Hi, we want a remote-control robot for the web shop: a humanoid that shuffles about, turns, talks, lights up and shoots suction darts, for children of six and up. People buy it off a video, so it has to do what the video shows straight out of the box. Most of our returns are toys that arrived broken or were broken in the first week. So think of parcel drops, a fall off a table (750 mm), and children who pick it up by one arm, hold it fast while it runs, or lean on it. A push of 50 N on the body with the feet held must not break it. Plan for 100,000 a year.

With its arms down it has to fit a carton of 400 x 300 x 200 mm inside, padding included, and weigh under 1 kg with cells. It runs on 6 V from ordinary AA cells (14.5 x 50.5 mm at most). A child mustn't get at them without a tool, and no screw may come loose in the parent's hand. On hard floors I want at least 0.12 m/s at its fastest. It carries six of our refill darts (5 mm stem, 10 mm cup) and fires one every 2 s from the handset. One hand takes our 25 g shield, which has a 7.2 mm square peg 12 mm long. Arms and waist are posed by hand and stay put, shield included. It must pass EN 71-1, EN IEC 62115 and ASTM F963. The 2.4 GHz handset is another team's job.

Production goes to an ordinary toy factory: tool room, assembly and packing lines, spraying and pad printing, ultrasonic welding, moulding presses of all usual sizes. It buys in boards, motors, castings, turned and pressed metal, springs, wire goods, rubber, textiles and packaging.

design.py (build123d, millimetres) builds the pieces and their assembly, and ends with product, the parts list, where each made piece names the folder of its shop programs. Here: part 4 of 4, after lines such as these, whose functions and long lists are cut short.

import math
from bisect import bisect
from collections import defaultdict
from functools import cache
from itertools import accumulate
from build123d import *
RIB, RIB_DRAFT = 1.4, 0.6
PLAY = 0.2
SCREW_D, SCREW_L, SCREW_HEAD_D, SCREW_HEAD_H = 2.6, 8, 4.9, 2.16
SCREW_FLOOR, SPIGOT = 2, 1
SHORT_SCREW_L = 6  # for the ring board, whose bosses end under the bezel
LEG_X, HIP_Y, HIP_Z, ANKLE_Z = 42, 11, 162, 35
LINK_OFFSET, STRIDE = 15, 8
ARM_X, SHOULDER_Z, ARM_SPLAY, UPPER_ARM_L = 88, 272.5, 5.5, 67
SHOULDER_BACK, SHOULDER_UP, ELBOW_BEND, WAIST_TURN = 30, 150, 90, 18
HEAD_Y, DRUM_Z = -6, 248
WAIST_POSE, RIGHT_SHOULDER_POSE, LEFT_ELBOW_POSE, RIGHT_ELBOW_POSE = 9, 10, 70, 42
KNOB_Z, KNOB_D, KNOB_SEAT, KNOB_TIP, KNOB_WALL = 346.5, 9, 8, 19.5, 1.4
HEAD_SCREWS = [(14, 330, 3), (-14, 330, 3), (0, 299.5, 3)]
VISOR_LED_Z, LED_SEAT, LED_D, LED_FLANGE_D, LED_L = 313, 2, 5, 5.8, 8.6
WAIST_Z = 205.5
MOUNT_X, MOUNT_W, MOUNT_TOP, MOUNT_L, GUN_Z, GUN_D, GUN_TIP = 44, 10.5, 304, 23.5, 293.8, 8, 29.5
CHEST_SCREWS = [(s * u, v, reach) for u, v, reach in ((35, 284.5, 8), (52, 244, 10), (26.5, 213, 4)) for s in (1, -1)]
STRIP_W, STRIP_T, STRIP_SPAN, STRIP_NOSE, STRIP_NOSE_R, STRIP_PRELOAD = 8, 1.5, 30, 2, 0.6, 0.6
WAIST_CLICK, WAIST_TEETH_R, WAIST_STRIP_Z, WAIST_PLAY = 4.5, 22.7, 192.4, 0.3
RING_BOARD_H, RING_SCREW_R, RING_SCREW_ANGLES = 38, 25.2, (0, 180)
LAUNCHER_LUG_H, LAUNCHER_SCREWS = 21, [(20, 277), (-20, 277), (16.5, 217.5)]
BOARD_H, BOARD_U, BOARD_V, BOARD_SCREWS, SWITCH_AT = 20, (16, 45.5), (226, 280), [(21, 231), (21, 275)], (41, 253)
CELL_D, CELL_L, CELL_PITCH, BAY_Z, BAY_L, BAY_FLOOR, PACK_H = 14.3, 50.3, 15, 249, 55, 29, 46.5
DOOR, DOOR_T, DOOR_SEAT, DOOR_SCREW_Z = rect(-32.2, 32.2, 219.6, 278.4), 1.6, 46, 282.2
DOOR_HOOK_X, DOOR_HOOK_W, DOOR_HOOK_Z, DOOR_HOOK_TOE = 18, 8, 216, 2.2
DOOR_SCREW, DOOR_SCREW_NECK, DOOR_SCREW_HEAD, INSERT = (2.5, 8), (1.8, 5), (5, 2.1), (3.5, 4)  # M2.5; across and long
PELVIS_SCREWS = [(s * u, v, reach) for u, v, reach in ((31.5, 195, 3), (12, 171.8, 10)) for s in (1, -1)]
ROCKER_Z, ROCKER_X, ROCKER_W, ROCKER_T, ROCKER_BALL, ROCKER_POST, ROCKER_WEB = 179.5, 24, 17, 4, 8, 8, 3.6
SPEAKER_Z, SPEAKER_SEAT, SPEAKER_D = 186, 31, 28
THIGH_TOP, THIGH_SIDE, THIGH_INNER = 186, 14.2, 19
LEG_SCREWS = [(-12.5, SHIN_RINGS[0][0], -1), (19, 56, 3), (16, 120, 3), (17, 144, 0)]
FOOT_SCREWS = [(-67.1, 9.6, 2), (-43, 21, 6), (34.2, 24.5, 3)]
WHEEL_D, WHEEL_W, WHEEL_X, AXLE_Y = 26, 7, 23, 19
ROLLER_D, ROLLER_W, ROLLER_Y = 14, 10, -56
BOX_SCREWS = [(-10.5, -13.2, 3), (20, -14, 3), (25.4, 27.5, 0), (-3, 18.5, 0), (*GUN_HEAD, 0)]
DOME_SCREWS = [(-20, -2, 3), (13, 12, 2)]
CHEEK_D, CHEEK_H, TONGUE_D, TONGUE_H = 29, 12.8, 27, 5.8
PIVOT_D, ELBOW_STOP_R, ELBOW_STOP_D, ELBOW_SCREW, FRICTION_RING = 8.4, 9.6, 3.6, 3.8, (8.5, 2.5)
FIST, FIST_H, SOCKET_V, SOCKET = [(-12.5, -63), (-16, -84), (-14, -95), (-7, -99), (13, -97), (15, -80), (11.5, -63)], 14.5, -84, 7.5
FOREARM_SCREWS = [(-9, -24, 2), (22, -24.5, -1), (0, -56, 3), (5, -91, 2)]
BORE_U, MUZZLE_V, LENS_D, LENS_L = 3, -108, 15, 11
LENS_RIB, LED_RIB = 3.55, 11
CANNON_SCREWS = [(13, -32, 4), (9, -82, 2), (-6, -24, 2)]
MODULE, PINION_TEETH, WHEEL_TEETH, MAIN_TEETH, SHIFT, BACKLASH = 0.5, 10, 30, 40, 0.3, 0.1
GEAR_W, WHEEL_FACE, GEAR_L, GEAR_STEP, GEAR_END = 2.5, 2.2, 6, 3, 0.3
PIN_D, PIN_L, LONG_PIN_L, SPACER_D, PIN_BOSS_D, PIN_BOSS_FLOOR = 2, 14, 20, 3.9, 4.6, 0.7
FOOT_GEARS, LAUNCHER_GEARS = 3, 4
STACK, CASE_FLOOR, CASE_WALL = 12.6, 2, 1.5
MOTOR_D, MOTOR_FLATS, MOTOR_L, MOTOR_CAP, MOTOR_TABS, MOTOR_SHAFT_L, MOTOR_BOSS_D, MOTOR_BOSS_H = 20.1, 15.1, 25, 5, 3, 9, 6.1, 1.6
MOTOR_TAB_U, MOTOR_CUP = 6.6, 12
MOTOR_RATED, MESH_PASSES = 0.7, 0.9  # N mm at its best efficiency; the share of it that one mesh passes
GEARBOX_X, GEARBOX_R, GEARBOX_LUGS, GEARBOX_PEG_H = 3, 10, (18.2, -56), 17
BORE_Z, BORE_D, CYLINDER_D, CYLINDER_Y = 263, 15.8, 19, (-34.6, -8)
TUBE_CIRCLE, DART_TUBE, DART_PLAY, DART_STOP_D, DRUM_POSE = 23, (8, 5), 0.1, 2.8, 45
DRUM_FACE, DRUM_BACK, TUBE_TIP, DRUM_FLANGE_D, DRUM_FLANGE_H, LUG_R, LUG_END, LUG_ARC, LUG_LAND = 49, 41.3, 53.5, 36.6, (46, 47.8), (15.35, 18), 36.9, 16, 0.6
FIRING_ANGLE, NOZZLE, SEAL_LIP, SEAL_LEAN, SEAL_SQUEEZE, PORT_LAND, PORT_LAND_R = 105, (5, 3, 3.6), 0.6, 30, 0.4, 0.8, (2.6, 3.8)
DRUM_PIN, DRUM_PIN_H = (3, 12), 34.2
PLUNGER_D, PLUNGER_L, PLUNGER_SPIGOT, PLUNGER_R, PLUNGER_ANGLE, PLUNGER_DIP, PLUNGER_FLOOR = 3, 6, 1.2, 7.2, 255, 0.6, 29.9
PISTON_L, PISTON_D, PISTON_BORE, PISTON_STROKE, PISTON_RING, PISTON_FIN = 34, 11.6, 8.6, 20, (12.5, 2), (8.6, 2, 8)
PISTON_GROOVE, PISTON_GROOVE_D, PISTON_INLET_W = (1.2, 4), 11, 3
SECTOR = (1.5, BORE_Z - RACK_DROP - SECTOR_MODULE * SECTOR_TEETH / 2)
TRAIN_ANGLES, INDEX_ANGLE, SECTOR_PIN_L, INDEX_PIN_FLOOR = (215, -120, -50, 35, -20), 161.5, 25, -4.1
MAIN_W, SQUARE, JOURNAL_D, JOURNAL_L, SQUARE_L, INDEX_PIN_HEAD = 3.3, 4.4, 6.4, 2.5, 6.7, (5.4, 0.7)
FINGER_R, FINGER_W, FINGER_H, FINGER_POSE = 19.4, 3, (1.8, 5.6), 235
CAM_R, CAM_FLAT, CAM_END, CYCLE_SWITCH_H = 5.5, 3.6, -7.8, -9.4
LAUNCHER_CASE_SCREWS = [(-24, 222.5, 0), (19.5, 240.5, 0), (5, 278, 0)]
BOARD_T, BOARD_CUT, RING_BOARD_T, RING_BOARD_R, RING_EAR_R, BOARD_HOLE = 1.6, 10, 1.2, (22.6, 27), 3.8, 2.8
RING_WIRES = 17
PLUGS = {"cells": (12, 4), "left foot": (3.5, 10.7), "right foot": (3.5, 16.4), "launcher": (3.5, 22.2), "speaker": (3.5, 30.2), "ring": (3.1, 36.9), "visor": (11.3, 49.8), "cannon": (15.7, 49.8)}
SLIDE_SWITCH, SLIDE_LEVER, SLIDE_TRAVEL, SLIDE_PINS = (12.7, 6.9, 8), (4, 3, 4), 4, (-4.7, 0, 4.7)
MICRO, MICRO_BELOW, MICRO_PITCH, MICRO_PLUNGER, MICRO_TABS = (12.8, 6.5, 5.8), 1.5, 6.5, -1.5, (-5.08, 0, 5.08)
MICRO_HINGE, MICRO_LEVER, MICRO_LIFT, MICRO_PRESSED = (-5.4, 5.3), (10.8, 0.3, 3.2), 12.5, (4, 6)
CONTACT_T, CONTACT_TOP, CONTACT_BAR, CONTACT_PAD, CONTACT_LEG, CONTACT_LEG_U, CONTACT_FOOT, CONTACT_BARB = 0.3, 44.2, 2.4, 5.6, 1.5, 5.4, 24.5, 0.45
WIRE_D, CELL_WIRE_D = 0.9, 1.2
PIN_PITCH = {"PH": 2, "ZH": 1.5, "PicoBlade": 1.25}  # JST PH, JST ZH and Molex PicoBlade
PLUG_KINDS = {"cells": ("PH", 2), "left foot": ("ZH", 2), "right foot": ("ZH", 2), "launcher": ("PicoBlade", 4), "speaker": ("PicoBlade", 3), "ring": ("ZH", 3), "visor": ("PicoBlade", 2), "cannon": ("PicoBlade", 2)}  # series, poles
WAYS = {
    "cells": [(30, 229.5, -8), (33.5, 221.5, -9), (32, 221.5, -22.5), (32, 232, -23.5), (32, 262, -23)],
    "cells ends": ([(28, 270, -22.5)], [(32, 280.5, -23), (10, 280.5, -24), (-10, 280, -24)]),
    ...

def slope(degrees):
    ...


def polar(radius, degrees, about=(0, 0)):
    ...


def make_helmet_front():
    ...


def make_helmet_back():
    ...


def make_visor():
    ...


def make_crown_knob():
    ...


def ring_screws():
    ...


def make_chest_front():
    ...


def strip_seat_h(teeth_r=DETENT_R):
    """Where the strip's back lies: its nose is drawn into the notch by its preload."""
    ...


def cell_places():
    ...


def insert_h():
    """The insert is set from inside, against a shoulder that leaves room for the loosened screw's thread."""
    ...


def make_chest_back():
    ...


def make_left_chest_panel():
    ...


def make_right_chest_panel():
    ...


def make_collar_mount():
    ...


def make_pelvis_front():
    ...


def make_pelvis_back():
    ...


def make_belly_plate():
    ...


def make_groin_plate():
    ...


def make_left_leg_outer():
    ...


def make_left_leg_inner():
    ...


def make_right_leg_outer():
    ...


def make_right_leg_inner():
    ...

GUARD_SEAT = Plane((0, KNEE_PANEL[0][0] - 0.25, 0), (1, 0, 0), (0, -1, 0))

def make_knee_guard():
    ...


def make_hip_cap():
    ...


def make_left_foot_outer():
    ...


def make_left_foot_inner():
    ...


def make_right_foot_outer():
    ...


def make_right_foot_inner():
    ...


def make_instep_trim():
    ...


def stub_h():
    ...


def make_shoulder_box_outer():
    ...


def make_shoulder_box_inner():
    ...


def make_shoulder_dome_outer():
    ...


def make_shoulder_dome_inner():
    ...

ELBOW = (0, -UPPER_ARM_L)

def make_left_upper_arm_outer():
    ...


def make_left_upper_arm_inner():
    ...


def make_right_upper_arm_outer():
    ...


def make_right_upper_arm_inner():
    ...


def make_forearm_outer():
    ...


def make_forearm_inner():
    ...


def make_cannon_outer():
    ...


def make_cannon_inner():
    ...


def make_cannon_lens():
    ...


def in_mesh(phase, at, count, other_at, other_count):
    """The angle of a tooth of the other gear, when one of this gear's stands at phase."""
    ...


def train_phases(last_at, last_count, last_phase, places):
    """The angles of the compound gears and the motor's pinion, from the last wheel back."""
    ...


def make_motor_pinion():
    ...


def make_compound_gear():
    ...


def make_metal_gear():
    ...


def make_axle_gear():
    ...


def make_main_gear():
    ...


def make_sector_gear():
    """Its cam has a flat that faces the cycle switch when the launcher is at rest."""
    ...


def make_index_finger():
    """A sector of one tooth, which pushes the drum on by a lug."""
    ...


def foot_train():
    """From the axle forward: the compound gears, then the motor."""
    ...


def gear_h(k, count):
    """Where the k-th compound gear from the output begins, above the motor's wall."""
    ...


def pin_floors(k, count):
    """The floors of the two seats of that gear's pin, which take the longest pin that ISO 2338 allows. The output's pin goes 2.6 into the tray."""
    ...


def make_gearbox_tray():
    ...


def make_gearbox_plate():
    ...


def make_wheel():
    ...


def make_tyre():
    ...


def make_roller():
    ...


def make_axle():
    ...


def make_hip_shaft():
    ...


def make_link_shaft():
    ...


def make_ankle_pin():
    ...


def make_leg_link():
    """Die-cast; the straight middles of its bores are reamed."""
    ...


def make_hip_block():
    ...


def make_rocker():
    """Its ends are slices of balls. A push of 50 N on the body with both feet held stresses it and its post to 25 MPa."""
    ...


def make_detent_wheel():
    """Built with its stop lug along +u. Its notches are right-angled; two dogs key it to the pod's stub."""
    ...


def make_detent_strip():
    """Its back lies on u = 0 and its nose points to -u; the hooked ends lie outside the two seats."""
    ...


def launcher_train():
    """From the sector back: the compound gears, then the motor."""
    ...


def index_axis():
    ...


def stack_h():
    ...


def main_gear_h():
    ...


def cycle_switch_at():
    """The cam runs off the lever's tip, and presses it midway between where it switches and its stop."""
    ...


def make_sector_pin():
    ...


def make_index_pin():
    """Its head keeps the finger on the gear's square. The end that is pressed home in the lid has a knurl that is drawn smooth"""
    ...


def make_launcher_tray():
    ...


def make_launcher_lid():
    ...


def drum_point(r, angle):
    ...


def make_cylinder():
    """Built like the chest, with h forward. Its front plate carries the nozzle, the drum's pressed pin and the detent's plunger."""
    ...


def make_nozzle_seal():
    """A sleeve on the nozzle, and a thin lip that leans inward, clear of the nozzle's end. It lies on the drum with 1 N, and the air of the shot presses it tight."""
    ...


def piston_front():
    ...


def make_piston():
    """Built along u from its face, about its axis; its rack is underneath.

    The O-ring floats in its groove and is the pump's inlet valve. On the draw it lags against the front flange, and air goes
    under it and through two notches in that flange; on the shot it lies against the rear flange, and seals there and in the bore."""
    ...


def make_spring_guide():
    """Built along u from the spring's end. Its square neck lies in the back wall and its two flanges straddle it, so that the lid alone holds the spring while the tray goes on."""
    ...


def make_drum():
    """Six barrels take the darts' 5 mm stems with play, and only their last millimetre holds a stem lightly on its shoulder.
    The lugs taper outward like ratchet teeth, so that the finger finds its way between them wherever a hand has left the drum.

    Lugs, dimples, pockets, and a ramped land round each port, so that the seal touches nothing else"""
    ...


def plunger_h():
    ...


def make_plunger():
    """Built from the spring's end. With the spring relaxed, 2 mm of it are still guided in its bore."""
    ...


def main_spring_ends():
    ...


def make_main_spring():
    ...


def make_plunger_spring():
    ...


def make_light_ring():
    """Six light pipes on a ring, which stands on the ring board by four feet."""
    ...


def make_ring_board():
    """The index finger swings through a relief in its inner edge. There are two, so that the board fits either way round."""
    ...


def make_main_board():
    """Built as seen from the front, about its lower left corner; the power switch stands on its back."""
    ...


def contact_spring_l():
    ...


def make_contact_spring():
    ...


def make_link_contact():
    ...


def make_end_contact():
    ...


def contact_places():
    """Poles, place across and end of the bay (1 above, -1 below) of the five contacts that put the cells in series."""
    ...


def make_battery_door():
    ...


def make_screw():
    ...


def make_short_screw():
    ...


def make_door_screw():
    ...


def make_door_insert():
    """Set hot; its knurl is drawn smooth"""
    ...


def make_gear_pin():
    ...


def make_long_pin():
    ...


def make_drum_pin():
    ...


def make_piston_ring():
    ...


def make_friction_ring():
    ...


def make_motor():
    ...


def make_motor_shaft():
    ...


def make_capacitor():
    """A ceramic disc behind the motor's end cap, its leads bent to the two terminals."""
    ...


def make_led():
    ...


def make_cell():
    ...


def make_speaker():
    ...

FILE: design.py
def make_power_switch():
    long, wide, high = SLIDE_SWITCH
    with BuildPart() as switch:
        Box(long, wide, high, align=(Align.CENTER, Align.CENTER, Align.MIN))
        with Locations((0, 0, high)):
            Box(SLIDE_LEVER[0] + SLIDE_TRAVEL + 0.2, SLIDE_LEVER[1] + 0.2, 2, mode=Mode.SUBTRACT)
        with Locations(*[(x, 0, -1.2) for x in SLIDE_PINS]):
            Box(1.2, 0.4, 4)
    return switch.part


def make_power_switch_lever():
    with BuildPart() as lever:
        with Locations((-SLIDE_TRAVEL / 2, 0, SLIDE_SWITCH[2] - 0.95)):
            Box(*SLIDE_LEVER[:2], SLIDE_LEVER[2] + 0.95, align=(Align.CENTER, Align.CENTER, Align.MIN))
    return lever.part


def make_cycle_switch():
    long, high, thick = MICRO
    with BuildPart() as switch:
        with Locations((0, high / 2 - MICRO_BELOW, thick / 2)):
            Box(long, high, thick)
        with Locations(*[(s * MICRO_PITCH / 2, 0, thick / 2) for s in (1, -1)]):
            Cylinder(1, thick, mode=Mode.SUBTRACT)
        with Locations((MICRO_PLUNGER, high - MICRO_BELOW - 1.4, thick / 2)):
            Box(2.5, 2.8, 1.7, mode=Mode.SUBTRACT)
        with Locations((*MICRO_HINGE, thick / 2)):
            Cylinder(0.65, MICRO_LEVER[2] + 0.2, mode=Mode.SUBTRACT)
        with Locations(*[(x, -MICRO_BELOW - 1.75, thick / 2) for x in MICRO_TABS]):
            Box(0.5, 3.5, 1.2)
    return switch.part


def make_cycle_switch_lever():
    top, foot = MICRO_HINGE[1] + (MICRO_PLUNGER - MICRO_HINGE[0]) * slope(MICRO_LIFT) - 0.1, MICRO[1] - MICRO_BELOW - 1
    with BuildPart() as lever:
        with Locations(Location((*MICRO_HINGE, MICRO[2] / 2), (0, 0, MICRO_LIFT))):
            Cylinder(0.6, MICRO_LEVER[2])
            Box(*MICRO_LEVER, align=(Align.MIN, Align.CENTER, Align.CENTER))
        with Locations(Location((MICRO_PLUNGER, (top + foot) / 2, MICRO[2] / 2), (90, 0, 0))):
            Cylinder(0.8, top - foot)
    return lever.part


# ---------------------------------------------------------------- wiring


def corners(on, frame, points, hand=1):
    return [(on, (frame * Pos(u, v, hand * h)).position) for u, v, h in points]


def wire(d, colour, route):
    """A wire along corners (body, point), each rounded as widely as its two legs allow."""
    through = [(*route[0], route[1][1] - route[0][1])]
    for (_, a), (on, p), (_, b) in zip(route, route[1:], route[2:]):
        run = min((p - a).length, (b - p).length) / 2
        ends = [(on, p - (p - a).normalized() * run, p - a), (on, p + (b - p).normalized() * run, b - p)]
        through += ends[(ends[0][1] - through[-1][1]).length < 1 :]
    through.append((*route[-1], route[-1][1] - route[-2][1]))
    return {"d": d, "finish": f"{colour} plastic", "through": [[on, list(p), list(to.normalized())] for on, p, to in through]}


def lead(d, colours, pins, route, ends):
    """Two wires that run side by side from a plug's pins along a route; each then goes on to its own terminal."""
    points = [(pins[0][1] + pins[1][1]) / 2, *[p for _, p in route], (ends[0][0][1] + ends[1][0][1]) / 2]
    across, sides = pins[1][1] - pins[0][1], []
    for a, p, b in zip(points, points[1:], points[2:]):
        along = ((p - a).normalized() + (b - p).normalized()).normalized()
        across = (across - along * across.dot(along)).normalized()
        sides.append(across * (d / 2 + 0.1))
    return [wire(d, colours[k], [pins[k], *[(on, p + side * s) for (on, p), side in zip(route, sides)], *ends[k]]) for k, s in enumerate((-1, 1))]

def harness():
    def plug(name, first=0):
        """A plug of three poles has its wires on the outer two."""
        (x, y), (series, poles) = PLUGS[name], PLUG_KINDS[name]
        pins = [k * PIN_PITCH[series] for k in (first, first + 1 + (poles == 3))]
        return corners("chest", BOARD_AT, [(x + k, y, BOARD_T) if name == "cells" else (x, y + k, BOARD_T) for k in pins])

    def ends(name, on, frame, terminals, hand=1):
        return [corners(on, frame, points, hand) + [terminal] for points, terminal in zip(WAYS[f"{name} ends"], terminals)]

    def in_chest(name, terminals, d=WIRE_D, colours=("red", "black"), pins=None):
        return lead(d, colours, pins or plug(name), corners("chest", CHEST_AT, WAYS[name]), ends(name, "chest", CHEST_AT, terminals))

    def tabs(on, train):
        return corners(on, MOTOR_AT[train], [(s * (MOTOR_TAB_U + 0.4), 0, -MOTOR_L - MOTOR_TABS + 1) for s in (1, -1)])

    def down(name):
        return corners("chest", CHEST_AT, WAYS[name]) + corners("pelvis", FACING, WAYS[f"{name} waist"])

    led = [(s * 1.3, 0, -4) for s in (1, -1)]
    contacts = [(cell_places()[k] + CONTACT_LEG_U, BAY_Z + BAY_L / 2, -CONTACT_FOOT) for k in (3, 0)]
    wires = in_chest("cells", corners("chest", CHEST_AT, contacts), CELL_WIRE_D, ("black", "red"))
    wires += in_chest("launcher", tabs("chest", "launcher"))
    wires += in_chest("cycle switch", corners("chest", CYCLE_SWITCH_AT, [(x, -MICRO_BELOW - 3.5, MICRO[2] / 2) for x in MICRO_TABS[:2]]), colours=("white", "white"), pins=plug("launcher", 2))
    wires += in_chest("ring", corners("chest", RING_BOARD_AT, [(*polar(k, RING_WIRES + 90, polar(sum(RING_BOARD_R) / 2, RING_WIRES)), 0) for k in (-1.2, 1.2)]))
    wires += in_chest("visor", corners("chest", LED_AT[0], led))
    wires += lead(WIRE_D, ("yellow", "yellow"), plug("speaker"), down("speaker"), ends("speaker", "pelvis", FACING, corners("pelvis", SPEAKER_AT, [(s * 1.5, -9, -3.8) for s in (1, -1)])))
    to_cannon = corners("chest", CHEST_AT, WAYS["cannon"]) + corners("left arm", ARM_AT["left"], WAYS["cannon arm"]) + corners("left forearm", FOREARM_AT["left"], WAYS["cannon forearm"])
    wires += lead(WIRE_D, ("red", "black"), plug("cannon"), to_cannon, ends("cannon", "left forearm", FOREARM_AT["left"], corners("left forearm", LED_AT[1], led)))
    for side, s in SIDES.items():
        to_foot = down(f"{side} foot") + corners(f"{side} leg", LEG_AT[side], WAYS["leg"], s) + corners(f"{side} foot", LEG_AT[side], WAYS["foot"], s)
        wires += lead(WIRE_D, ("blue", "green"), plug(f"{side} foot"), to_foot, ends("foot", f"{side} foot", LEG_AT[side], tabs(f"{side} foot", side), s))
    return wires


# ---------------------------------------------------------------- places


FACING, SIDEWAYS, OVER = Location(Plane.XZ), Location(Plane.YZ), Rot(180, 0, 0)
SIDES = {"left": 1, "right": -1}
CHEST_AT = Rot(0, 0, WAIST_POSE) * FACING
LAUNCHER_AT = Rot(0, 0, WAIST_POSE) * SIDEWAYS
HEAD_AT = CHEST_AT * Pos(0, 0, -HEAD_Y)
LEG_AT = {side: Pos(s * LEG_X, 0, 0) * SIDEWAYS for side, s in SIDES.items()}
SHOULDER_POSE, ELBOW_POSE = {"left": 0, "right": RIGHT_SHOULDER_POSE}, {"left": LEFT_ELBOW_POSE, "right": RIGHT_ELBOW_POSE}
SHOULDER_AT = {side: Rot(0, 0, WAIST_POSE) * Pos(s * ARM_X, 0, SHOULDER_Z) * Rot(0, -s * ARM_SPLAY, 0) * SIDEWAYS for side, s in SIDES.items()}
ARM_AT = {side: SHOULDER_AT[side] * Rot(0, 0, SHOULDER_POSE[side]) for side in SIDES}
FOREARM_AT = {side: ARM_AT[side] * Pos(*ELBOW) * Rot(0, 0, -ELBOW_POSE[side]) for side in SIDES}
DETENT_AT = {side: ARM_AT[side] * Pos(0, 0, -s * stub_h()) * Rot(0, 0, 270 - SHOULDER_BACK) * Rot(90 + 90 * s, 0, 0) for side, s in SIDES.items()}
BOARD_AT = CHEST_AT * Pos(BOARD_U[0], BOARD_V[0], -BOARD_H)
RING_BOARD_AT = CHEST_AT * Pos(0, DRUM_Z, RING_BOARD_H - RING_BOARD_T)
POWER_SWITCH_AT = CHEST_AT * Pos(*SWITCH_AT, -BOARD_H) * Rot(0, 0, 90) * OVER
CYCLE_SWITCH_AT = LAUNCHER_AT * Pos(*cycle_switch_at(), CYCLE_SWITCH_H + MICRO[2]) * Rot(0, 0, -90) * OVER
SPEAKER_AT = FACING * Pos(0, SPEAKER_Z, -SPEAKER_SEAT) * OVER * Rot(0, 0, -90)
PLUNGER_AT = CHEST_AT * Pos(*drum_point(PLUNGER_R, PLUNGER_ANGLE))
LED_AT = [HEAD_AT * Pos(0, VISOR_LED_Z, -LED_SEAT), FOREARM_AT["left"] * Pos(BORE_U, MUZZLE_V + LED_RIB + RIB + 1.05) * Rot(90, 0, 0)]
CONTACT_AT = [CHEST_AT * Location(Plane((u, BAY_Z + end * BAY_L / 2, -CONTACT_TOP), (-end, 0, 0), (0, -end, 0))) for _, u, end in contact_places()]
MINUS_AT = [CHEST_AT * Pos(u, BAY_Z, -BAY_FLOOR - CELL_D / 2) * Rot(180 * k - 90, 0, 0) * Pos(0, 0, CONTACT_T - BAY_L / 2) for k, u in enumerate(cell_places())]

# The three gear trains: their frames (h = 0 on the motor's wall), their axes and the angles of their teeth
TRAIN_AT = {side: Pos(s * (LEG_X + GEARBOX_X), AXLE_Y, WHEEL_D / 2) * Rot(0, 90 - 90 * s, 0) * SIDEWAYS for side, s in SIDES.items()}
TRAIN_AT["launcher"] = LAUNCHER_AT * Pos(0, 0, stack_h())
TRAIN = {"left": foot_train(), "right": foot_train(), "launcher": launcher_train()}
PHASES = {side: train_phases((0, 0), WHEEL_TEETH, 0, TRAIN[side]) for side in SIDES} | {"launcher": train_phases(SECTOR, MAIN_TEETH, 0, TRAIN["launcher"])}
MOTOR_AT = {train: TRAIN_AT[train] * Pos(*TRAIN[train][-1], -CASE_FLOOR) for train in TRAIN}
GEARS = [(train, k, len(TRAIN[train]) - 1) for train in TRAIN for k in range(len(TRAIN[train]) - 1)]
GEAR_AT = [TRAIN_AT[t] * Pos(*TRAIN[t][k], gear_h(k, count)) * Rot(0, 0, PHASES[t][k]) for t, k, count in GEARS]
METAL_GEAR = GEARS.index(("launcher", 0, LAUNCHER_GEARS))
INDEX_PHASE = in_mesh(PHASES["launcher"][0], TRAIN["launcher"][0], PINION_TEETH, index_axis(), MAIN_TEETH)
INDEX_AT = LAUNCHER_AT * Pos(*index_axis(), main_gear_h()) * Rot(0, 0, FINGER_POSE + math.remainder(INDEX_PHASE - FINGER_POSE, 360 / MAIN_TEETH))
WHEEL_AT = [LEG_AT[side] * Pos(AXLE_Y, WHEEL_D / 2) * turn * Pos(0, 0, WHEEL_X - WHEEL_W / 2) for side in SIDES for turn in (Rot(0, 0, 0), OVER)]


def screwed(frame, screws, heads):
    """The screws that close two half shells; heads: the side of the seam that they are driven from."""
    return [frame * Pos(u, v, heads * (SCREW_FLOOR - reach)) * Rot(90 - 90 * heads, 0, 0) for u, v, reach in screws]


SCREWS = {
    "head": screwed(HEAD_AT, HEAD_SCREWS, -1),
    "chest": screwed(CHEST_AT, CHEST_SCREWS, -1),
    "pelvis": screwed(FACING, PELVIS_SCREWS, -1),
    "launcher case": screwed(LAUNCHER_AT, LAUNCHER_CASE_SCREWS, -1),
    "launcher": [CHEST_AT * Pos(*p, LAUNCHER_LUG_H - SCREW_FLOOR) * OVER for p in LAUNCHER_SCREWS],
    "main board": [CHEST_AT * Pos(*p, BOARD_T - BOARD_H) for p in BOARD_SCREWS],
}
for side, s in SIDES.items():
    SCREWS |= {
        f"{side} leg": screwed(LEG_AT[side], LEG_SCREWS, -s),
        f"{side} foot": screwed(LEG_AT[side], FOOT_SCREWS, -s),
        f"{side} gearbox": [TRAIN_AT[side] * Pos(u, 0, -CASE_FLOOR) * OVER for u in GEARBOX_LUGS],
        f"{side} pod": screwed(ARM_AT[side], DOME_SCREWS if s > 0 else BOX_SCREWS, -s),
        f"{side} detent": [DETENT_AT[side] * Pos(0, 0, SCREW_FLOOR)],
        f"{side} elbow": screwed(ARM_AT[side], [(*ELBOW, ELBOW_SCREW)], -s),
        f"{side} forearm": screwed(FOREARM_AT[side], CANNON_SCREWS if s > 0 else FOREARM_SCREWS, -s),
    }


def screws(*groups):
    return [f"Screw-{k + 1}" for k, group in enumerate(g for g in SCREWS for _ in SCREWS[g]) if group in groups]


def named(piece, *numbers):
    return [f"{piece}-{k}" for k in numbers]


def ones(*pieces):
    return [f"{piece}-1" for piece in pieces]


def point(frame, *at):
    return list((frame * Pos(*at)).position)


def way(frame, *to):
    return list((frame * Pos(*to)).position - frame.position)


def hinge(name, on, moves, frame, at=(0, 0), **more):
    return {"name": name, "type": "hinge", "on": on, "moves": moves, "at": point(frame, *at), "axis": way(frame, 0, 0, 1), **more}


def slide(name, frame, at, along, travel, **more):
    return {"name": name, "type": "slide", "on": "chest", "moves": name, "at": point(frame, *at), "axis": way(frame, *along), "range": travel, **more}


def put(copies, frame, travel):
    """An assembly step along a frame's h: from above for a positive travel, from below for a negative one."""
    return {"put": [copies] if isinstance(copies, str) else copies, "from": way(frame, 0, 0, math.copysign(1, travel)), "travel": abs(travel)}


def group(name, first, *steps):
    return {"group": name, "steps": [{"put": [first]}, *steps]}


# ---------------------------------------------------------------- what moves, and how it goes together


BODIES = {"pelvis": [], "rocker": ["Rocker-1"]}
JOINS, JOINTS, STOPS, LOOPS, COUPLES, ORDER = [], [], [], [], [], []


def gear_train(train, number, on, output, last_gear, last_teeth):
    """Lists a train's bodies, joints and meshes, and gives the steps that build it on its motor's wall."""
    frame, places = TRAIN_AT[train], [k for k, gear in enumerate(GEARS) if gear[0] == train]
    gears = ["Metal gear-1" if k == METAL_GEAR else f"Compound gear-{k + (k < METAL_GEAR)}" for k in places]
    pins = named("Gear pin", *[k + 1 for k in places])
    motor, shaft, pinion, capacitor = (f"{piece}-{number}" for piece in ("Motor", "Motor shaft", "Motor pinion", "Capacitor"))
    BODIES[on] += [motor, capacitor, *pins]
    JOINS.extend([[pinion, shaft, "press"], [capacitor, motor, "solder"]])  # the shaft's knurl is drawn smooth
    for k, copies in enumerate([*([gear] for gear in gears), [pinion, shaft]]):
        name = f"{train} gear {k + 1}" if k < len(gears) else f"{train} rotor"
        BODIES[name] = copies
        JOINTS.append(hinge(name, on, name, frame, TRAIN[train][k]))
        COUPLES.append({"follows": name, "drive": output, "ratio": -last_teeth / PINION_TEETH, "between": [copies[0], last_gear]})
        output, last_gear, last_teeth = name, copies[0], WHEEL_TEETH
    return [put([motor, shaft], frame, -30), put(capacitor, frame, -10), put(pinion, frame, 25), put(pins, frame, 30), *[put(gear, frame, 30) for gear in gears[::-1]]]


def leg(side, number):
    s, frame, box, name = SIDES[side], LEG_AT[side], TRAIN_AT[side], side.title()
    outer, inner, foot_outer, foot_inner = ones(*[f"{name} {limb} {half}" for limb in ("leg", "foot") for half in ("outer", "inner")])
    guard, link, instep, tray, plate, axle, gear, roller, pin = (f"{piece}-{number}" for piece in ("Knee guard", "Leg link", "Instep trim", "Gearbox tray", "Gearbox plate", "Axle", "Axle gear", "Roller", "Long pin"))
    pins, wheels, tyres = (named(piece, 2 * number - 1, 2 * number) for piece in ("Ankle pin", "Wheel", "Tyre"))
    BODIES.update({
        f"{side} leg": [outer, inner, guard, *screws(f"{side} leg")],
        f"{side} link": [link],
        f"{side} foot": [foot_outer, foot_inner, instep, tray, plate, pin, *pins, *screws(f"{side} foot", f"{side} gearbox")],
        f"{side} wheels": [axle, gear, *wheels, *tyres],
        f"{side} roller": [roller],
    })
    JOINS.extend([[guard, outer, "glue"], [instep, foot_outer, "glue"], [f"Motor-{number}", plate, "press"], [f"Hip cap-{number}", "Hip shaft-1", "press"]])
    JOINS.extend([*([ankle_pin, foot_inner, "press"] for ankle_pin in pins), *([hub, axle, "press"] for hub in (gear, *wheels)), *([tyre, wheel, "press"] for tyre, wheel in zip(tyres, wheels))])
    JOINTS.extend([
        hinge(f"{side} hip", "pelvis", f"{side} leg", frame, (HIP_Y, HIP_Z), range=[-STRIDE, STRIDE], holds_by="load"),  # it swings freely, pulled along by the foot's wheels
        hinge(f"{side} ankle", f"{side} leg", f"{side} foot", frame, (HIP_Y, ANKLE_Z)),
        hinge(f"{side} link", "pelvis", f"{side} link", frame, (HIP_Y - LINK_OFFSET, HIP_Z)),
        hinge(f"{side} wheels", f"{side} foot", f"{side} wheels", box),
        hinge(f"{side} roller", f"{side} foot", f"{side} roller", frame, (ROLLER_Y, ROLLER_D / 2)),
    ])
    LOOPS.append({"between": [f"{side} link", f"{side} foot"], "at": point(frame, HIP_Y - LINK_OFFSET, ANKLE_Z), "axis": [1, 0, 0]})
    LOOPS.append({"between": [f"{side} leg", "rocker"], "type": "slot", "at": [s * ROCKER_X, HIP_Y, ROCKER_Z], "axis": [1, 0, 0], "along": [s * (HIP_Z - ROCKER_Z), 0, ROCKER_X]})
    STOPS.extend({"joint": f"{side} hip", "at": end, "between": [inner, "Link shaft-1"]} for end in (-STRIDE, STRIDE))
    ORDER.extend([
        group(f"{side} axle", axle, put(gear, box, 40)),
        *[group(wheel, wheel, put(tyre, at, 10)) for wheel, tyre, at in zip(wheels, tyres, WHEEL_AT[2 * number - 2 :])],
        group(f"{side} gearbox", plate, *gear_train(side, number, f"{side} foot", f"{side} wheels", gear, WHEEL_TEETH), put(f"@{side} axle", box, 50), put(tray, box, 30), put(screws(f"{side} gearbox"), box, -20), put(f"@{wheels[0]}", frame, 15), put(f"@{wheels[1]}", frame, -15)),
        group(f"{side} limb", foot_inner, put(f"@{side} gearbox", frame, 60 * s), put([pin, *pins], frame, 50 * s), put(roller, frame, 40 * s), put(inner, frame, 60 * s), put(link, frame, 50 * s), put(outer, frame, 50 * s), put(foot_outer, frame, 50 * s),
              put(screws(f"{side} leg", f"{side} foot"), frame, -45 * s), {"put": [instep], "path": [[0, 0, 6], [0, -30, 20]]}, put(guard, FACING, 15)),
    ])


def arm(side, number, pod, hand, *fittings):
    s, frame, lower = SIDES[side], ARM_AT[side], FOREARM_AT[side]
    pod_outer, pod_inner, outer, inner, hand_outer, hand_inner = ones(*[f"{shell} {half}" for shell in (pod, f"{side.title()} upper arm", hand) for half in ("outer", "inner")])
    wheel, leaf, ring = (f"{piece}-{number}" for piece in ("Detent wheel", "Detent strip", "Friction ring"))
    BODIES[f"{side} arm"] = [pod_outer, pod_inner, outer, inner, wheel, ring, *screws(f"{side} pod", f"{side} detent", f"{side} elbow")]
    BODIES[f"{side} forearm"] = [hand_outer, hand_inner, *fittings, *screws(f"{side} forearm")]
    swing = [-SHOULDER_UP - SHOULDER_POSE[side], SHOULDER_BACK - SHOULDER_POSE[side]]
    bend = [ELBOW_POSE[side] - ELBOW_BEND, ELBOW_POSE[side]]
    JOINTS.extend([
        hinge(f"{side} shoulder", "chest", f"{side} arm", frame, range=swing, holds_by=[leaf, wheel]),
        hinge(f"{side} elbow", f"{side} arm", f"{side} forearm", frame, ELBOW, range=bend, holds_by=[ring, hand_inner]),
    ])
    STOPS.extend({"joint": f"{side} shoulder", "at": end, "between": [wheel, "Chest back-1"]} for end in swing)
    STOPS.extend({"joint": f"{side} elbow", "at": end, "between": [hand_outer, outer]} for end in bend)
    ORDER.extend([
        group(f"{side} hand", hand_inner, *[put(copy, lower, 25 * s) for copy in fittings], put(hand_outer, lower, 30 * s), put(screws(f"{side} forearm"), lower, -35 * s)),
        group(f"{side} elbow", inner, put(ring, frame, 25 * s), put(f"@{side} hand", frame, 40 * s), put(outer, frame, 30 * s), put(screws(f"{side} elbow"), frame, -30 * s)),
        group(f"{side} arm", pod_inner, put(f"@{side} elbow", frame, 50 * s), put(pod_outer, frame, 40 * s), put(screws(f"{side} pod"), frame, -40 * s), put(wheel, frame, -15 * s), put(screws(f"{side} detent"), frame, -20 * s)),
    ])


if __name__ == "__main__":
    screw, gear, gear_pin, long_pin, motor, shaft, pinion, capacitor = make_screw(), make_compound_gear(), make_gear_pin(), make_long_pin(), make_motor(), make_motor_shaft(), make_motor_pinion(), make_capacitor()
    mount, guard, cap, instep, link, ankle_pin = make_collar_mount(), make_knee_guard(), make_hip_cap(), make_instep_trim(), make_leg_link(), make_ankle_pin()
    tray, plate, axle, axle_gear, wheel, tyre, roller = make_gearbox_tray(), make_gearbox_plate(), make_axle(), make_axle_gear(), make_wheel(), make_tyre(), make_roller()
    detent, leaf, friction_ring, main_gear, led = make_detent_wheel(), make_detent_strip(), make_friction_ring(), make_main_gear(), make_led()
    cell, link_contact, end_contact, contact_spring, short_screw = make_cell(), make_link_contact(), make_end_contact(), make_contact_spring(), make_short_screw()
    assembly = Compound(children=[
        FACING * make_pelvis_front(),  # Pelvis front-1
        FACING * make_pelvis_back(),  # Pelvis back-1
        FACING * make_belly_plate(),  # Belly plate-1
        FACING * make_groin_plate(),  # Groin plate-1
        SPEAKER_AT * make_speaker(),  # Speaker-1
        SIDEWAYS * Pos(HIP_Y, HIP_Z) * make_hip_block(),  # Hip block-1
        SIDEWAYS * Pos(HIP_Y, HIP_Z) * make_hip_shaft(),  # Hip shaft-1
        SIDEWAYS * Pos(HIP_Y - LINK_OFFSET, HIP_Z) * make_link_shaft(),  # Link shaft-1
        Pos(0, HIP_Y, ROCKER_Z) * make_rocker(),  # Rocker-1
        *[Pos(s * (LEG_X + THIGH_SIDE + PLAY), HIP_Y, HIP_Z) * Rot(0, s * 90, 0) * cap for s in SIDES.values()],  # Hip cap
        LEG_AT["left"] * make_left_leg_outer(),  # Left leg outer-1
        LEG_AT["left"] * make_left_leg_inner(),  # Left leg inner-1
        LEG_AT["right"] * make_right_leg_outer(),  # Right leg outer-1
        LEG_AT["right"] * make_right_leg_inner(),  # Right leg inner-1
        *[Pos(s * LEG_X, 0, 0) * Location(GUARD_SEAT) * guard for s in SIDES.values()],  # Knee guard
        *[at * Pos(HIP_Y - LINK_OFFSET, HIP_Z) * link for at in LEG_AT.values()],  # Leg link
        LEG_AT["left"] * make_left_foot_outer(),  # Left foot outer-1
        LEG_AT["left"] * make_left_foot_inner(),  # Left foot inner-1
        LEG_AT["right"] * make_right_foot_outer(),  # Right foot outer-1
        LEG_AT["right"] * make_right_foot_inner(),  # Right foot inner-1
        *[at * instep for at in LEG_AT.values()],  # Instep trim
        *[at * Pos(u, ANKLE_Z) * ankle_pin for at in LEG_AT.values() for u in (HIP_Y, HIP_Y - LINK_OFFSET)],  # Ankle pin
        *[at * Pos(ROLLER_Y, ROLLER_D / 2) * roller for at in LEG_AT.values()],  # Roller
        *[at * Pos(ROLLER_Y, ROLLER_D / 2, -LONG_PIN_L / 2) * long_pin for at in LEG_AT.values()],  # Long pin
        *[TRAIN_AT[side] * tray for side in SIDES],  # Gearbox tray
        *[TRAIN_AT[side] * plate for side in SIDES],  # Gearbox plate
        *[TRAIN_AT[side] * Pos(0, 0, -GEARBOX_X) * axle for side in SIDES],  # Axle
        *[TRAIN_AT[side] * Pos(0, 0, GEAR_END) * axle_gear for side in SIDES],  # Axle gear
        *[at * wheel for at in WHEEL_AT],  # Wheel
        *[at * tyre for at in WHEEL_AT],  # Tyre
        *[at * gear for k, at in enumerate(GEAR_AT) if k != METAL_GEAR],  # Compound gear
        GEAR_AT[METAL_GEAR] * make_metal_gear(),  # Metal gear-1
        *[TRAIN_AT[t] * Pos(*TRAIN[t][k], (sum(pin_floors(k, count)) - PIN_L) / 2) * gear_pin for t, k, count in GEARS],  # Gear pin
        *[at * motor for at in MOTOR_AT.values()],  # Motor
        *[at * shaft for at in MOTOR_AT.values()],  # Motor shaft
        *[at * capacitor for at in MOTOR_AT.values()],  # Capacitor
        *[TRAIN_AT[t] * Pos(*TRAIN[t][-1], PLAY) * Rot(0, 0, PHASES[t][-1]) * pinion for t in TRAIN],  # Motor pinion
        CHEST_AT * make_chest_front(),  # Chest front-1
        CHEST_AT * make_chest_back(),  # Chest back-1
        CHEST_AT * make_left_chest_panel(),  # Left chest panel-1
        CHEST_AT * make_right_chest_panel(),  # Right chest panel-1
        *[CHEST_AT * Pos(s * MOUNT_X, 0) * mount for s in SIDES.values()],  # Collar mount
        CHEST_AT * make_light_ring(),  # Light ring-1
        RING_BOARD_AT * make_ring_board(),  # Ring board-1
        *[CHEST_AT * Pos(*p, RING_BOARD_H - RING_BOARD_T) * OVER * short_screw for p in ring_screws()],  # Short screw
        BOARD_AT * make_main_board(),  # Main board-1
        POWER_SWITCH_AT * make_power_switch(),  # Power switch-1
        POWER_SWITCH_AT * make_power_switch_lever(),  # Power switch lever-1
        *[at * link_contact for at in CONTACT_AT[:3]],  # Link contact
        *[at * end_contact for at in CONTACT_AT[3:]],  # End contact
        *[at * contact_spring for at in MINUS_AT],  # Contact spring
        *[at * Pos(0, 0, contact_spring_l()) * cell for at in MINUS_AT],  # Cell
        CHEST_AT * make_battery_door(),  # Battery door-1
        CHEST_AT * Pos(0, DOOR_SCREW_Z, -insert_h()) * make_door_insert(),  # Door insert-1
        CHEST_AT * Pos(0, DOOR_SCREW_Z, -DOOR_SEAT - DOOR_T) * OVER * make_door_screw(),  # Door screw-1
        LAUNCHER_AT * make_launcher_tray(),  # Launcher tray-1
        LAUNCHER_AT * make_launcher_lid(),  # Launcher lid-1
        LAUNCHER_AT * Pos(*SECTOR) * make_sector_gear(),  # Sector gear-1
        LAUNCHER_AT * Pos(*SECTOR, main_gear_h() + MAIN_W) * OVER * main_gear,  # Main gear-1
        INDEX_AT * main_gear,  # Main gear-2
        INDEX_AT * Pos(0, 0, MAIN_W + JOURNAL_L) * make_index_finger(),  # Index finger-1
        LAUNCHER_AT * Pos(*SECTOR) * make_sector_pin(),  # Sector pin-1
        LAUNCHER_AT * Pos(*index_axis(), INDEX_PIN_FLOOR) * make_index_pin(),  # Index pin-1
        CYCLE_SWITCH_AT * make_cycle_switch(),  # Cycle switch-1
        CYCLE_SWITCH_AT * make_cycle_switch_lever(),  # Cycle switch lever-1
        CHEST_AT * make_cylinder(),  # Cylinder-1
        LAUNCHER_AT * Pos(piston_front(), BORE_Z) * make_piston(),  # Piston-1
        LAUNCHER_AT * Pos(piston_front() + PISTON_GROOVE[1] - PISTON_RING[1] / 2, BORE_Z) * Rot(0, 90, 0) * make_piston_ring(),  # Piston ring-1
        LAUNCHER_AT * Pos(main_spring_ends()[0], BORE_Z) * Rot(0, 90, 0) * make_main_spring(),  # Main spring-1
        LAUNCHER_AT * Pos(main_spring_ends()[1], BORE_Z) * make_spring_guide(),  # Spring guide-1
        CHEST_AT * Pos(*drum_point(TUBE_CIRCLE / 2, FIRING_ANGLE), -CYLINDER_Y[0]) * make_nozzle_seal(),  # Nozzle seal-1
        CHEST_AT * Pos(0, DRUM_Z, DRUM_PIN_H) * make_drum_pin(),  # Drum pin-1
        PLUNGER_AT * Pos(0, 0, PLUNGER_FLOOR) * make_plunger_spring(),  # Plunger spring-1
        PLUNGER_AT * Pos(0, 0, plunger_h()) * make_plunger(),  # Plunger-1
        CHEST_AT * Pos(0, DRUM_Z) * make_drum(),  # Drum-1
        HEAD_AT * make_helmet_front(),  # Helmet front-1
        HEAD_AT * make_helmet_back(),  # Helmet back-1
        HEAD_AT * make_visor(),  # Visor-1
        HEAD_AT * Pos(0, KNOB_Z, KNOB_SEAT) * make_crown_knob(),  # Crown knob-1
        *[at * led for at in LED_AT],  # LED
        *[at * detent for at in DETENT_AT.values()],  # Detent wheel
        *[SHOULDER_AT[side] * Pos(strip_seat_h(), 0, -s * (stub_h() - PLAY + STRIP_W / 2) - STRIP_W / 2) * leaf for side, s in SIDES.items()],  # Detent strip
        Pos(0, strip_seat_h(WAIST_TEETH_R), WAIST_STRIP_Z) * Rot(0, 0, 90) * leaf,  # Detent strip-3
        ARM_AT["left"] * make_shoulder_dome_outer(),  # Shoulder dome outer-1
        ARM_AT["left"] * make_shoulder_dome_inner(),  # Shoulder dome inner-1
        ARM_AT["right"] * make_shoulder_box_outer(),  # Shoulder box outer-1
        ARM_AT["right"] * make_shoulder_box_inner(),  # Shoulder box inner-1
        ARM_AT["left"] * make_left_upper_arm_outer(),  # Left upper arm outer-1
        ARM_AT["left"] * make_left_upper_arm_inner(),  # Left upper arm inner-1

        ARM_AT["right"] * make_right_upper_arm_outer(),  # Right upper arm outer-1
        ARM_AT["right"] * make_right_upper_arm_inner(),  # Right upper arm inner-1
        *[ARM_AT[side] * Pos(*ELBOW, -s * (TONGUE_H + 0.4 * FRICTION_RING[1])) * friction_ring for side, s in SIDES.items()],  # Friction ring
        FOREARM_AT["left"] * make_cannon_outer(),  # Cannon outer-1
        FOREARM_AT["left"] * make_cannon_inner(),  # Cannon inner-1
        FOREARM_AT["left"] * Pos(BORE_U, MUZZLE_V) * Rot(90, 0, 0) * make_cannon_lens(),  # Cannon lens-1
        FOREARM_AT["right"] * make_forearm_outer(),  # Forearm outer-1
        FOREARM_AT["right"] * make_forearm_inner(),  # Forearm inner-1
        *[at * screw for places in SCREWS.values() for at in places],  # Screw
    ])

    BODIES["chest"] = [
        *ones("Chest front", "Chest back", "Left chest panel", "Right chest panel", "Light ring", "Ring board", "Main board", "Power switch", "Battery door", "Door insert", "Door screw", "Helmet front", "Helmet back", "Visor", "Crown knob", "LED"),
        *ones("Launcher tray", "Launcher lid", "Cycle switch", "Cylinder", "Nozzle seal", "Drum pin", "Main spring", "Spring guide", "Plunger spring", "Sector pin", "Index pin"),
        *named("Collar mount", 1, 2), *named("Detent strip", 1, 2), *named("Contact spring", 1, 2, 3, 4), *named("Link contact", 1, 2, 3), *named("End contact", 1, 2), *named("Cell", 1, 2, 3, 4),
        *screws("head", "chest", "launcher case", "launcher", "main board"), *named("Short screw", 1, 2),
    ]
    BODIES |= {"sector": ones("Sector gear", "Main gear"), "index": ["Main gear-2", "Index finger-1"], "piston": ones("Piston", "Piston ring"), "drum": ["Drum-1"], "plunger": ["Plunger-1"], "cycle lever": ["Cycle switch lever-1"], "power": ["Power switch lever-1"]}
    JOINTS += [
        hinge("waist", "pelvis", "chest", Pos(0, 0, WAIST_Z), range=[-WAIST_TURN - WAIST_POSE, WAIST_TURN - WAIST_POSE], holds_by=["Detent strip-3", "Chest back-1"]),
        hinge("rocker", "pelvis", "rocker", Pos(0, HIP_Y, ROCKER_Z)),
        hinge("launcher", "chest", "sector", LAUNCHER_AT * OVER, (SECTOR[0], -SECTOR[1])),
        hinge("index", "chest", "index", LAUNCHER_AT, index_axis()),
        hinge("drum", "chest", "drum", CHEST_AT, (0, DRUM_Z, DRUM_BACK)),
        slide("piston", LAUNCHER_AT, (piston_front(), BORE_Z), (1, 0, 0), [0, PISTON_STROKE]),
        slide("plunger", PLUNGER_AT, (0, 0, plunger_h()), (0, 0, -1), [0, 0.9]),
        hinge("cycle lever", "chest", "cycle lever", CYCLE_SWITCH_AT * Pos(*MICRO_HINGE, MICRO[2] / 2) * OVER, range=[0, 10.5]),
        slide("power", POWER_SWITCH_AT, (0, 0, SLIDE_SWITCH[2]), (1, 0, 0), [0, SLIDE_TRAVEL], holds_by=ones("Power switch lever", "Power switch")),
    ]
    STOPS += [{"joint": "waist", "at": end - WAIST_POSE, "between": ones("Chest front", "Pelvis front")} for end in (-WAIST_TURN, WAIST_TURN)]
    leg("left", 1)
    leg("right", 2)
    arm("left", 1, "Shoulder dome", "Cannon", "LED-2", "Cannon lens-1")
    arm("right", 2, "Shoulder box", "Forearm")
    launcher_gears = gear_train("launcher", 3, "chest", "launcher", "Main gear-1", -MAIN_TEETH)
    COUPLES.append({"follows": "index", "drive": "launcher gear 1", "ratio": -PINION_TEETH / MAIN_TEETH, "between": ["Main gear-2", "Metal gear-1"]})
    JOINS += [[a, b, "press"] for a, b in (ones("Link shaft", "Hip block"), ones("Hip shaft", "Hip block"), ones("Index pin", "Launcher lid"), ones("Nozzle seal", "Cylinder"), ones("Drum pin", "Cylinder"), ones("Door insert", "Chest back"), ("Motor-3", "Launcher lid-1"))]
    JOINS += [[a, b, "glue"] for a, b in (ones("Belly plate", "Pelvis front"), ones("Groin plate", "Pelvis front"), ones("Left chest panel", "Chest front"), ones("Right chest panel", "Chest front"))]
    JOINS += [[a, b, "glue"] for a, b in (ones("Visor", "Helmet front"), ones("Crown knob", "Helmet front"), ones("LED", "Helmet back"), ones("Speaker", "Pelvis back"), ("LED-2", "Cannon inner-1"), ("Collar mount-1", "Chest front-1"), ("Collar mount-2", "Chest front-1"))]
    contacts = dict(zip(("Link contact-1", "Link contact-3", "Link contact-2", "End contact-2"), named("Contact spring", 1, 2, 3, 4)))
    JOINS += [[copy, "Chest back-1", "snap"] for copy in (*contacts, "End contact-1")] + [[spring, copy, "solder"] for copy, spring in contacts.items()] + [ones("Power switch", "Main board") + ["solder"]]
    # The steps list only the pieces. A gripper holds the air pump squeezed until it lies in the lid; plunger and drum go on with the nozzle upward, and the chest's front comes down over them.
    # Each lead is laid in before its shell is closed, and all are plugged into the main board while the back lies open in the pelvis, before the breast goes on.
    ORDER += [
        *[group(copy, copy, put(spring, at, 10)) for (copy, spring), at in zip(contacts.items(), MINUS_AT)],
        group("piston", "Piston-1", {"put": ["Piston ring-1"], "in_place": "opened"}, put("Main spring-1", CHEST_AT, -60), put("Spring guide-1", CHEST_AT, -30)),
        group("air pump", "Cylinder-1", put(ones("Drum pin", "Nozzle seal"), CHEST_AT, 25), put("@piston", CHEST_AT, -40)),
        group("launcher", "Launcher lid-1", put("Sector pin-1", LAUNCHER_AT, 30), put(ones("Cycle switch", "Cycle switch lever"), LAUNCHER_AT, 25), put("Sector gear-1", LAUNCHER_AT, 30), *launcher_gears, put("@air pump", LAUNCHER_AT, 40),
              put(named("Main gear", 1, 2), LAUNCHER_AT, 30), put("Launcher tray-1", LAUNCHER_AT, 35), put(screws("launcher case"), LAUNCHER_AT, -25), put("Index finger-1", LAUNCHER_AT, 15), put("Index pin-1", LAUNCHER_AT, 30),
              put("Plunger spring-1", CHEST_AT, 20), put("Plunger-1", CHEST_AT, 15), put("Drum-1", CHEST_AT, 15)),
        group("front", "Chest front-1", put(ones("Left chest panel", "Right chest panel"), CHEST_AT, 15), put(named("Collar mount", 1, 2), CHEST_AT, 40), put("Light ring-1", CHEST_AT, -60), put("Ring board-1", CHEST_AT, -50), put(named("Short screw", 1, 2), CHEST_AT, -50)),
        group("breast", "@launcher", put("@front", CHEST_AT, 60), put(screws("launcher"), CHEST_AT, -60)),
        group("face", "Helmet front-1", put("Visor-1", HEAD_AT, -35), put("Crown knob-1", HEAD_AT, 25)),
        group("head", "Helmet back-1", put("LED-1", HEAD_AT, 20), put("@face", HEAD_AT, 30), put(screws("head"), HEAD_AT, -40)),
        group("controller", "Main board-1", put(ones("Power switch", "Power switch lever"), CHEST_AT, -10)),
        group("back", "Chest back-1", put("Door insert-1", CHEST_AT, 50), put("End contact-1", CHEST_AT, -30), *[put(f"@{copy}", CHEST_AT, -30) for copy in contacts], put("@controller", CHEST_AT, 45), put(screws("main board"), CHEST_AT, 40), put(named("Detent strip", 1, 2), CHEST_AT, 30)),
        group("legs", "Hip block-1", put(ones("Hip shaft", "Link shaft"), SIDEWAYS, 100), put("Rocker-1", Pos(), 15), put("@left limb", SIDEWAYS, 60), put("@right limb", SIDEWAYS, -60), put("Hip cap-1", SIDEWAYS, 15), put("Hip cap-2", SIDEWAYS, -15)),
        group("belly", "Pelvis front-1", put(ones("Belly plate", "Groin plate"), FACING, 15)),
        {"put": ["Pelvis back-1"]}, put("Speaker-1", FACING, 45), put("Detent strip-3", FACING, 35), put("@legs", FACING, 90), put("@back", FACING, 70),
        put("@left arm", CHEST_AT, 60), put("@right arm", CHEST_AT, 60), put("@head", CHEST_AT, 50), put("@breast", CHEST_AT, 70), put(screws("chest"), CHEST_AT, -60), put("@belly", FACING, 50), put(screws("pelvis"), FACING, -50),
        put(named("Cell", 1, 2, 3, 4), CHEST_AT, -25), put("Battery door-1", CHEST_AT, -10) | {"turn": {"at": point(CHEST_AT, 0, DOOR_HOOK_Z + 0.1, -PACK_H), "axis": way(CHEST_AT, -1, 0, 0), "angle": 85}}, put("Door screw-1", CHEST_AT, -15),
    ]

    BLACK, RED, WHITE, GREY = "#17171a plastic", "#d5152c plastic", "#ecebe4 plastic", "#b9b6aa plastic"
    MADE = [
        ("ABS", BLACK, ["Helmet front", "Helmet back", "Crown knob", "Chest front", "Chest back", "Battery door", "Pelvis front", "Pelvis back"]),
        ("ABS", BLACK, [f"{shell} {half}" for shell in ("Left leg", "Right leg", "Left foot", "Right foot", "Shoulder dome", "Shoulder box", "Cannon", "Forearm") for half in ("outer", "inner")]),
        ("ABS", RED, ["Left chest panel", "Right chest panel", "Collar mount", "Belly plate", "Groin plate", "Hip cap", "Knee guard", "Instep trim", "Left upper arm outer", "Left upper arm inner", "Right upper arm outer", "Right upper arm inner"]),
        ("ABS", "#fa2c1c plastic", ["Drum"]),
        ("aluminium", "steel", ["Leg link"]),
        ("PA6", GREY, ["Gearbox tray", "Gearbox plate", "Launcher tray", "Launcher lid", "Cylinder"]),
        ("acetal (POM)", BLACK, ["Wheel"]),
        ("acetal (POM)", WHITE, ["Motor pinion", "Compound gear", "Axle gear", "Main gear", "Sector gear", "Index finger", "Piston", "Roller", "Hip block", "Rocker", "Detent wheel", "Detent strip", "Spring guide", "Plunger"]),
        ("PC", "#4a0d16 plastic", ["Visor"]),
        ("PC", "#9c1426 plastic", ["Cannon lens"]),
        ("PC", "#d9dbe8 plastic", ["Light ring"]),
        ("TPE", "black rubber", ["Tyre", "Nozzle seal"]),
        ("cold-heading steel C10C", "nickel", ["Axle", "Ankle pin", "Sector pin", "Index pin"]),
        ("zinc", "steel", ["Metal gear"]),
        ("bolt steel 23MnB4", "nickel", ["Hip shaft", "Link shaft"]),
        ("spring steel", "steel", ["Main spring", "Plunger spring"]),
        ("spring steel", "nickel", ["Contact spring"]),
        ("phosphor bronze", "nickel", ["Link contact", "End contact"]),
        ("FR4", "green", ["Main board", "Ring board"]),
    ]
    PIECES = {name: {"folder": name.lower().replace(" ", "_"), "material": material, "finish": finish} for material, finish, names in MADE for name in names}
    PIECES["Detent strip"]["flexible"] = True
    MOTOR, POWER_SWITCH, CYCLE_SWITCH = "small brushed DC motor 130, 6 V, 12500 rpm, knurled shaft", "slide switch SPDT, 12.7 x 6.9, 4 mm travel, lever 4", "snap-action switch D2F-L type, hinge lever, 3 A 125 V"
    PIECES |= {
        "Screw": {"bought": f"TAPPING {SCREW_D}x{SCREW_L}"},
        "Short screw": {"bought": f"TAPPING {SCREW_D}x{SHORT_SCREW_L}"},
        "Gear pin": {"bought": f"ISO2338 {PIN_D}x{PIN_L}"},
        "Long pin": {"bought": f"ISO2338 {PIN_D}x{LONG_PIN_L}"},
        "Drum pin": {"bought": "ISO2338 {}x{}".format(*DRUM_PIN)},
        "Door screw": {"bought": "captive screw M2.5 x 8, pan head, cross recess, necked shank", "material": "steel", "finish": "nickel", "grams": 0.4, "threads": [{"male": True, "d": DOOR_SCREW[0], "pitch": 0.45, "from": [0, 0, -DOOR_SCREW_NECK[1]], "to": [0, 0, -DOOR_SCREW[1]]}]},
        "Door insert": {"bought": f"INSERT M{DOOR_SCREW[0]}x{INSERT[1]}"},
        "Piston ring": {"bought": "ORING {}x{}".format(*PISTON_RING), "material": "silicone"},  # 40 Shore A, greased
        "Friction ring": {"bought": "ORING {}x{}".format(*FRICTION_RING)},
        "LED": {"bought": f"LED {LED_D}"},
        "Cell": {"bought": "CELL AA", "grams": 23},
        "Motor": {"bought": MOTOR, "material": "steel", "finish": "zinc steel", "grams": 16.6},
        "Motor shaft": {"bought": MOTOR, "material": "steel", "finish": "steel", "grams": 0.3},
        "Capacitor": {"bought": "ceramic disc capacitor 100 nF 50 V", "material": "ceramic", "finish": "#c8782c plastic", "grams": 0.1},
        "Speaker": {"bought": "mylar speaker 28 mm, 32 ohm, 0.5 W", "material": "steel", "finish": "zinc steel", "grams": 5.5},
        "Power switch": {"bought": POWER_SWITCH, "material": "zinc steel", "finish": "zinc steel", "grams": 1.54},
        "Power switch lever": {"bought": POWER_SWITCH, "material": "pom", "finish": BLACK, "grams": 0.3},
        "Cycle switch": {"bought": CYCLE_SWITCH, "material": "pbt", "finish": BLACK, "grams": 0.5},
        "Cycle switch lever": {"bought": CYCLE_SWITCH, "material": "stainless steel 301", "finish": "stainless steel", "grams": 0.1},
    }

    LAUNCHER_RATED = round(MOTOR_RATED * MAIN_TEETH / PINION_TEETH * (WHEEL_TEETH / PINION_TEETH) ** LAUNCHER_GEARS * MESH_PASSES ** (LAUNCHER_GEARS + 1))  # N mm

    product = {
        "name": "Robo Attack remote control dart-shooting toy robot",
        "yearly": 100000,
        "pieces": PIECES,
        "bodies": BODIES,
        "joins": JOINS,
        "joints": JOINTS,
        "stops": STOPS,
        "loops": LOOPS,
        "couples": COUPLES,
        "followers": [
            {"joint": "piston", "between": ones("Piston", "Sector gear"), "toward": -1},
            {"joint": "cycle lever", "between": ones("Cycle switch lever", "Sector gear"), "toward": -1},
            {"joint": "drum", "between": ones("Drum", "Index finger"), "pushed": True},
            {"joint": "plunger", "between": ones("Plunger", "Drum"), "toward": -1},
        ],
        "bends": [[f"Detent strip-{k}", f"Detent wheel-{k}"] for k in (1, 2)] + [["Detent strip-3", "Chest back-1"]],
        "springs": [
            {"copy": "Main spring-1", "from": ["piston", point(LAUNCHER_AT, main_spring_ends()[0], BORE_Z)], "to": ["chest", point(LAUNCHER_AT, main_spring_ends()[1], BORE_Z)]},
            {"copy": "Plunger spring-1", "from": ["chest", point(PLUNGER_AT, 0, 0, PLUNGER_FLOOR)], "to": ["plunger", point(PLUNGER_AT, 0, 0, plunger_h())]},
        ],
        # Supply: four AA cells, 6 V, through a 2 A resettable fuse, the slide switch and a reverse-polarity FET; 3.3 V, 35 mA from a regulator for controller, sound memory and radio.
        # Foot motors (0.26 A): the two bridges of the DRV8847, which chop at 0.45 A, so that a held motor takes 1.2 W; plugs J2 and J3, leads through waist, hip and ankle.
        # Launcher motor (0.27 A at full draw): a low-side FET on cooling copper, limited to 0.43 A, plug J4, whose other two pins read the cycle switch; the controller cuts it if that switch is not back in 4 s. Speaker (0.1 A): J5.
        # Ring board (40 mA): J6. Visor LED (12 mA): J7, through the neck. Cannon LED (12 mA): J8, through shoulder and elbow.
        "cables": harness(),
        "rolls": {"along": [0, -1, 0], "wheels": [["left wheels", "Tyre-1", "Tyre-2"], ["right wheels", "Tyre-3", "Tyre-4"], ["left roller", "Roller-1"], ["right roller", "Roller-2"]]},
        # The motors give 0.7 mN m at their best, and 1.3 to 1.4 at the current limits, which cells worn to 4.4 V still reach. Each mesh passes 0.9; the feet have 81:1, the launcher 324:1.
        # A turn of the launcher first moves the drum on (75 N mm), and only then draws the spring (6.2 to 12.3 N on a radius of 9, 125 N mm with friction).
        "drives": [
            {"joint": "left wheels", "by": ["Motor-1", "Motor shaft-1"], "rated": 0.037, "peak": 0.074, "speed": 720},
            {"joint": "right wheels", "by": ["Motor-2", "Motor shaft-2"], "rated": 0.037, "peak": 0.074, "speed": 720},
            {"joint": "launcher", "by": ["Motor-3", "Motor shaft-3"], "rated": LAUNCHER_RATED / 1000, "peak": 0.25, "speed": 180},
        ],
        "tools": [{"on": "Forearm outer-1", "at": point(FOREARM_AT["right"], FIST[1][0], SOCKET_V), "payload_kg": 0.025}],
        "order": ORDER,
        # Feet, launcher and lights work by themselves; a hand sets waist, shoulders and elbows.
        "show": [
            {"light": True, "seconds": 0.3},
            *[{"move": {"left hip": hip, "roll": roll}, "seconds": 0.6} for hip, roll in ((-STRIDE, 18), (STRIDE, 53), (-STRIDE, 88), (0, 106))],
            {"move": {"waist": -WAIST_TURN - WAIST_POSE, "left shoulder": -90, "left elbow": LEFT_ELBOW_POSE - 10, "right shoulder": -60, "right elbow": RIGHT_ELBOW_POSE - ELBOW_BEND}, "seconds": 1.2},
            {"move": {"launcher": 360}, "seconds": 2, "steady": True},
            {"move": {"waist": 0, "left shoulder": 0, "left elbow": 0, "right shoulder": 0, "right elbow": 0}, "seconds": 1},
        ],
        "spec": {
            "size": [None, None, 352],
            "grams": 915,
            "volts": 6,
            "work": [{"drive": "launcher", "by": "motor", "out": "piston", "travel": 19, "rated": LAUNCHER_RATED}],
        },
    }
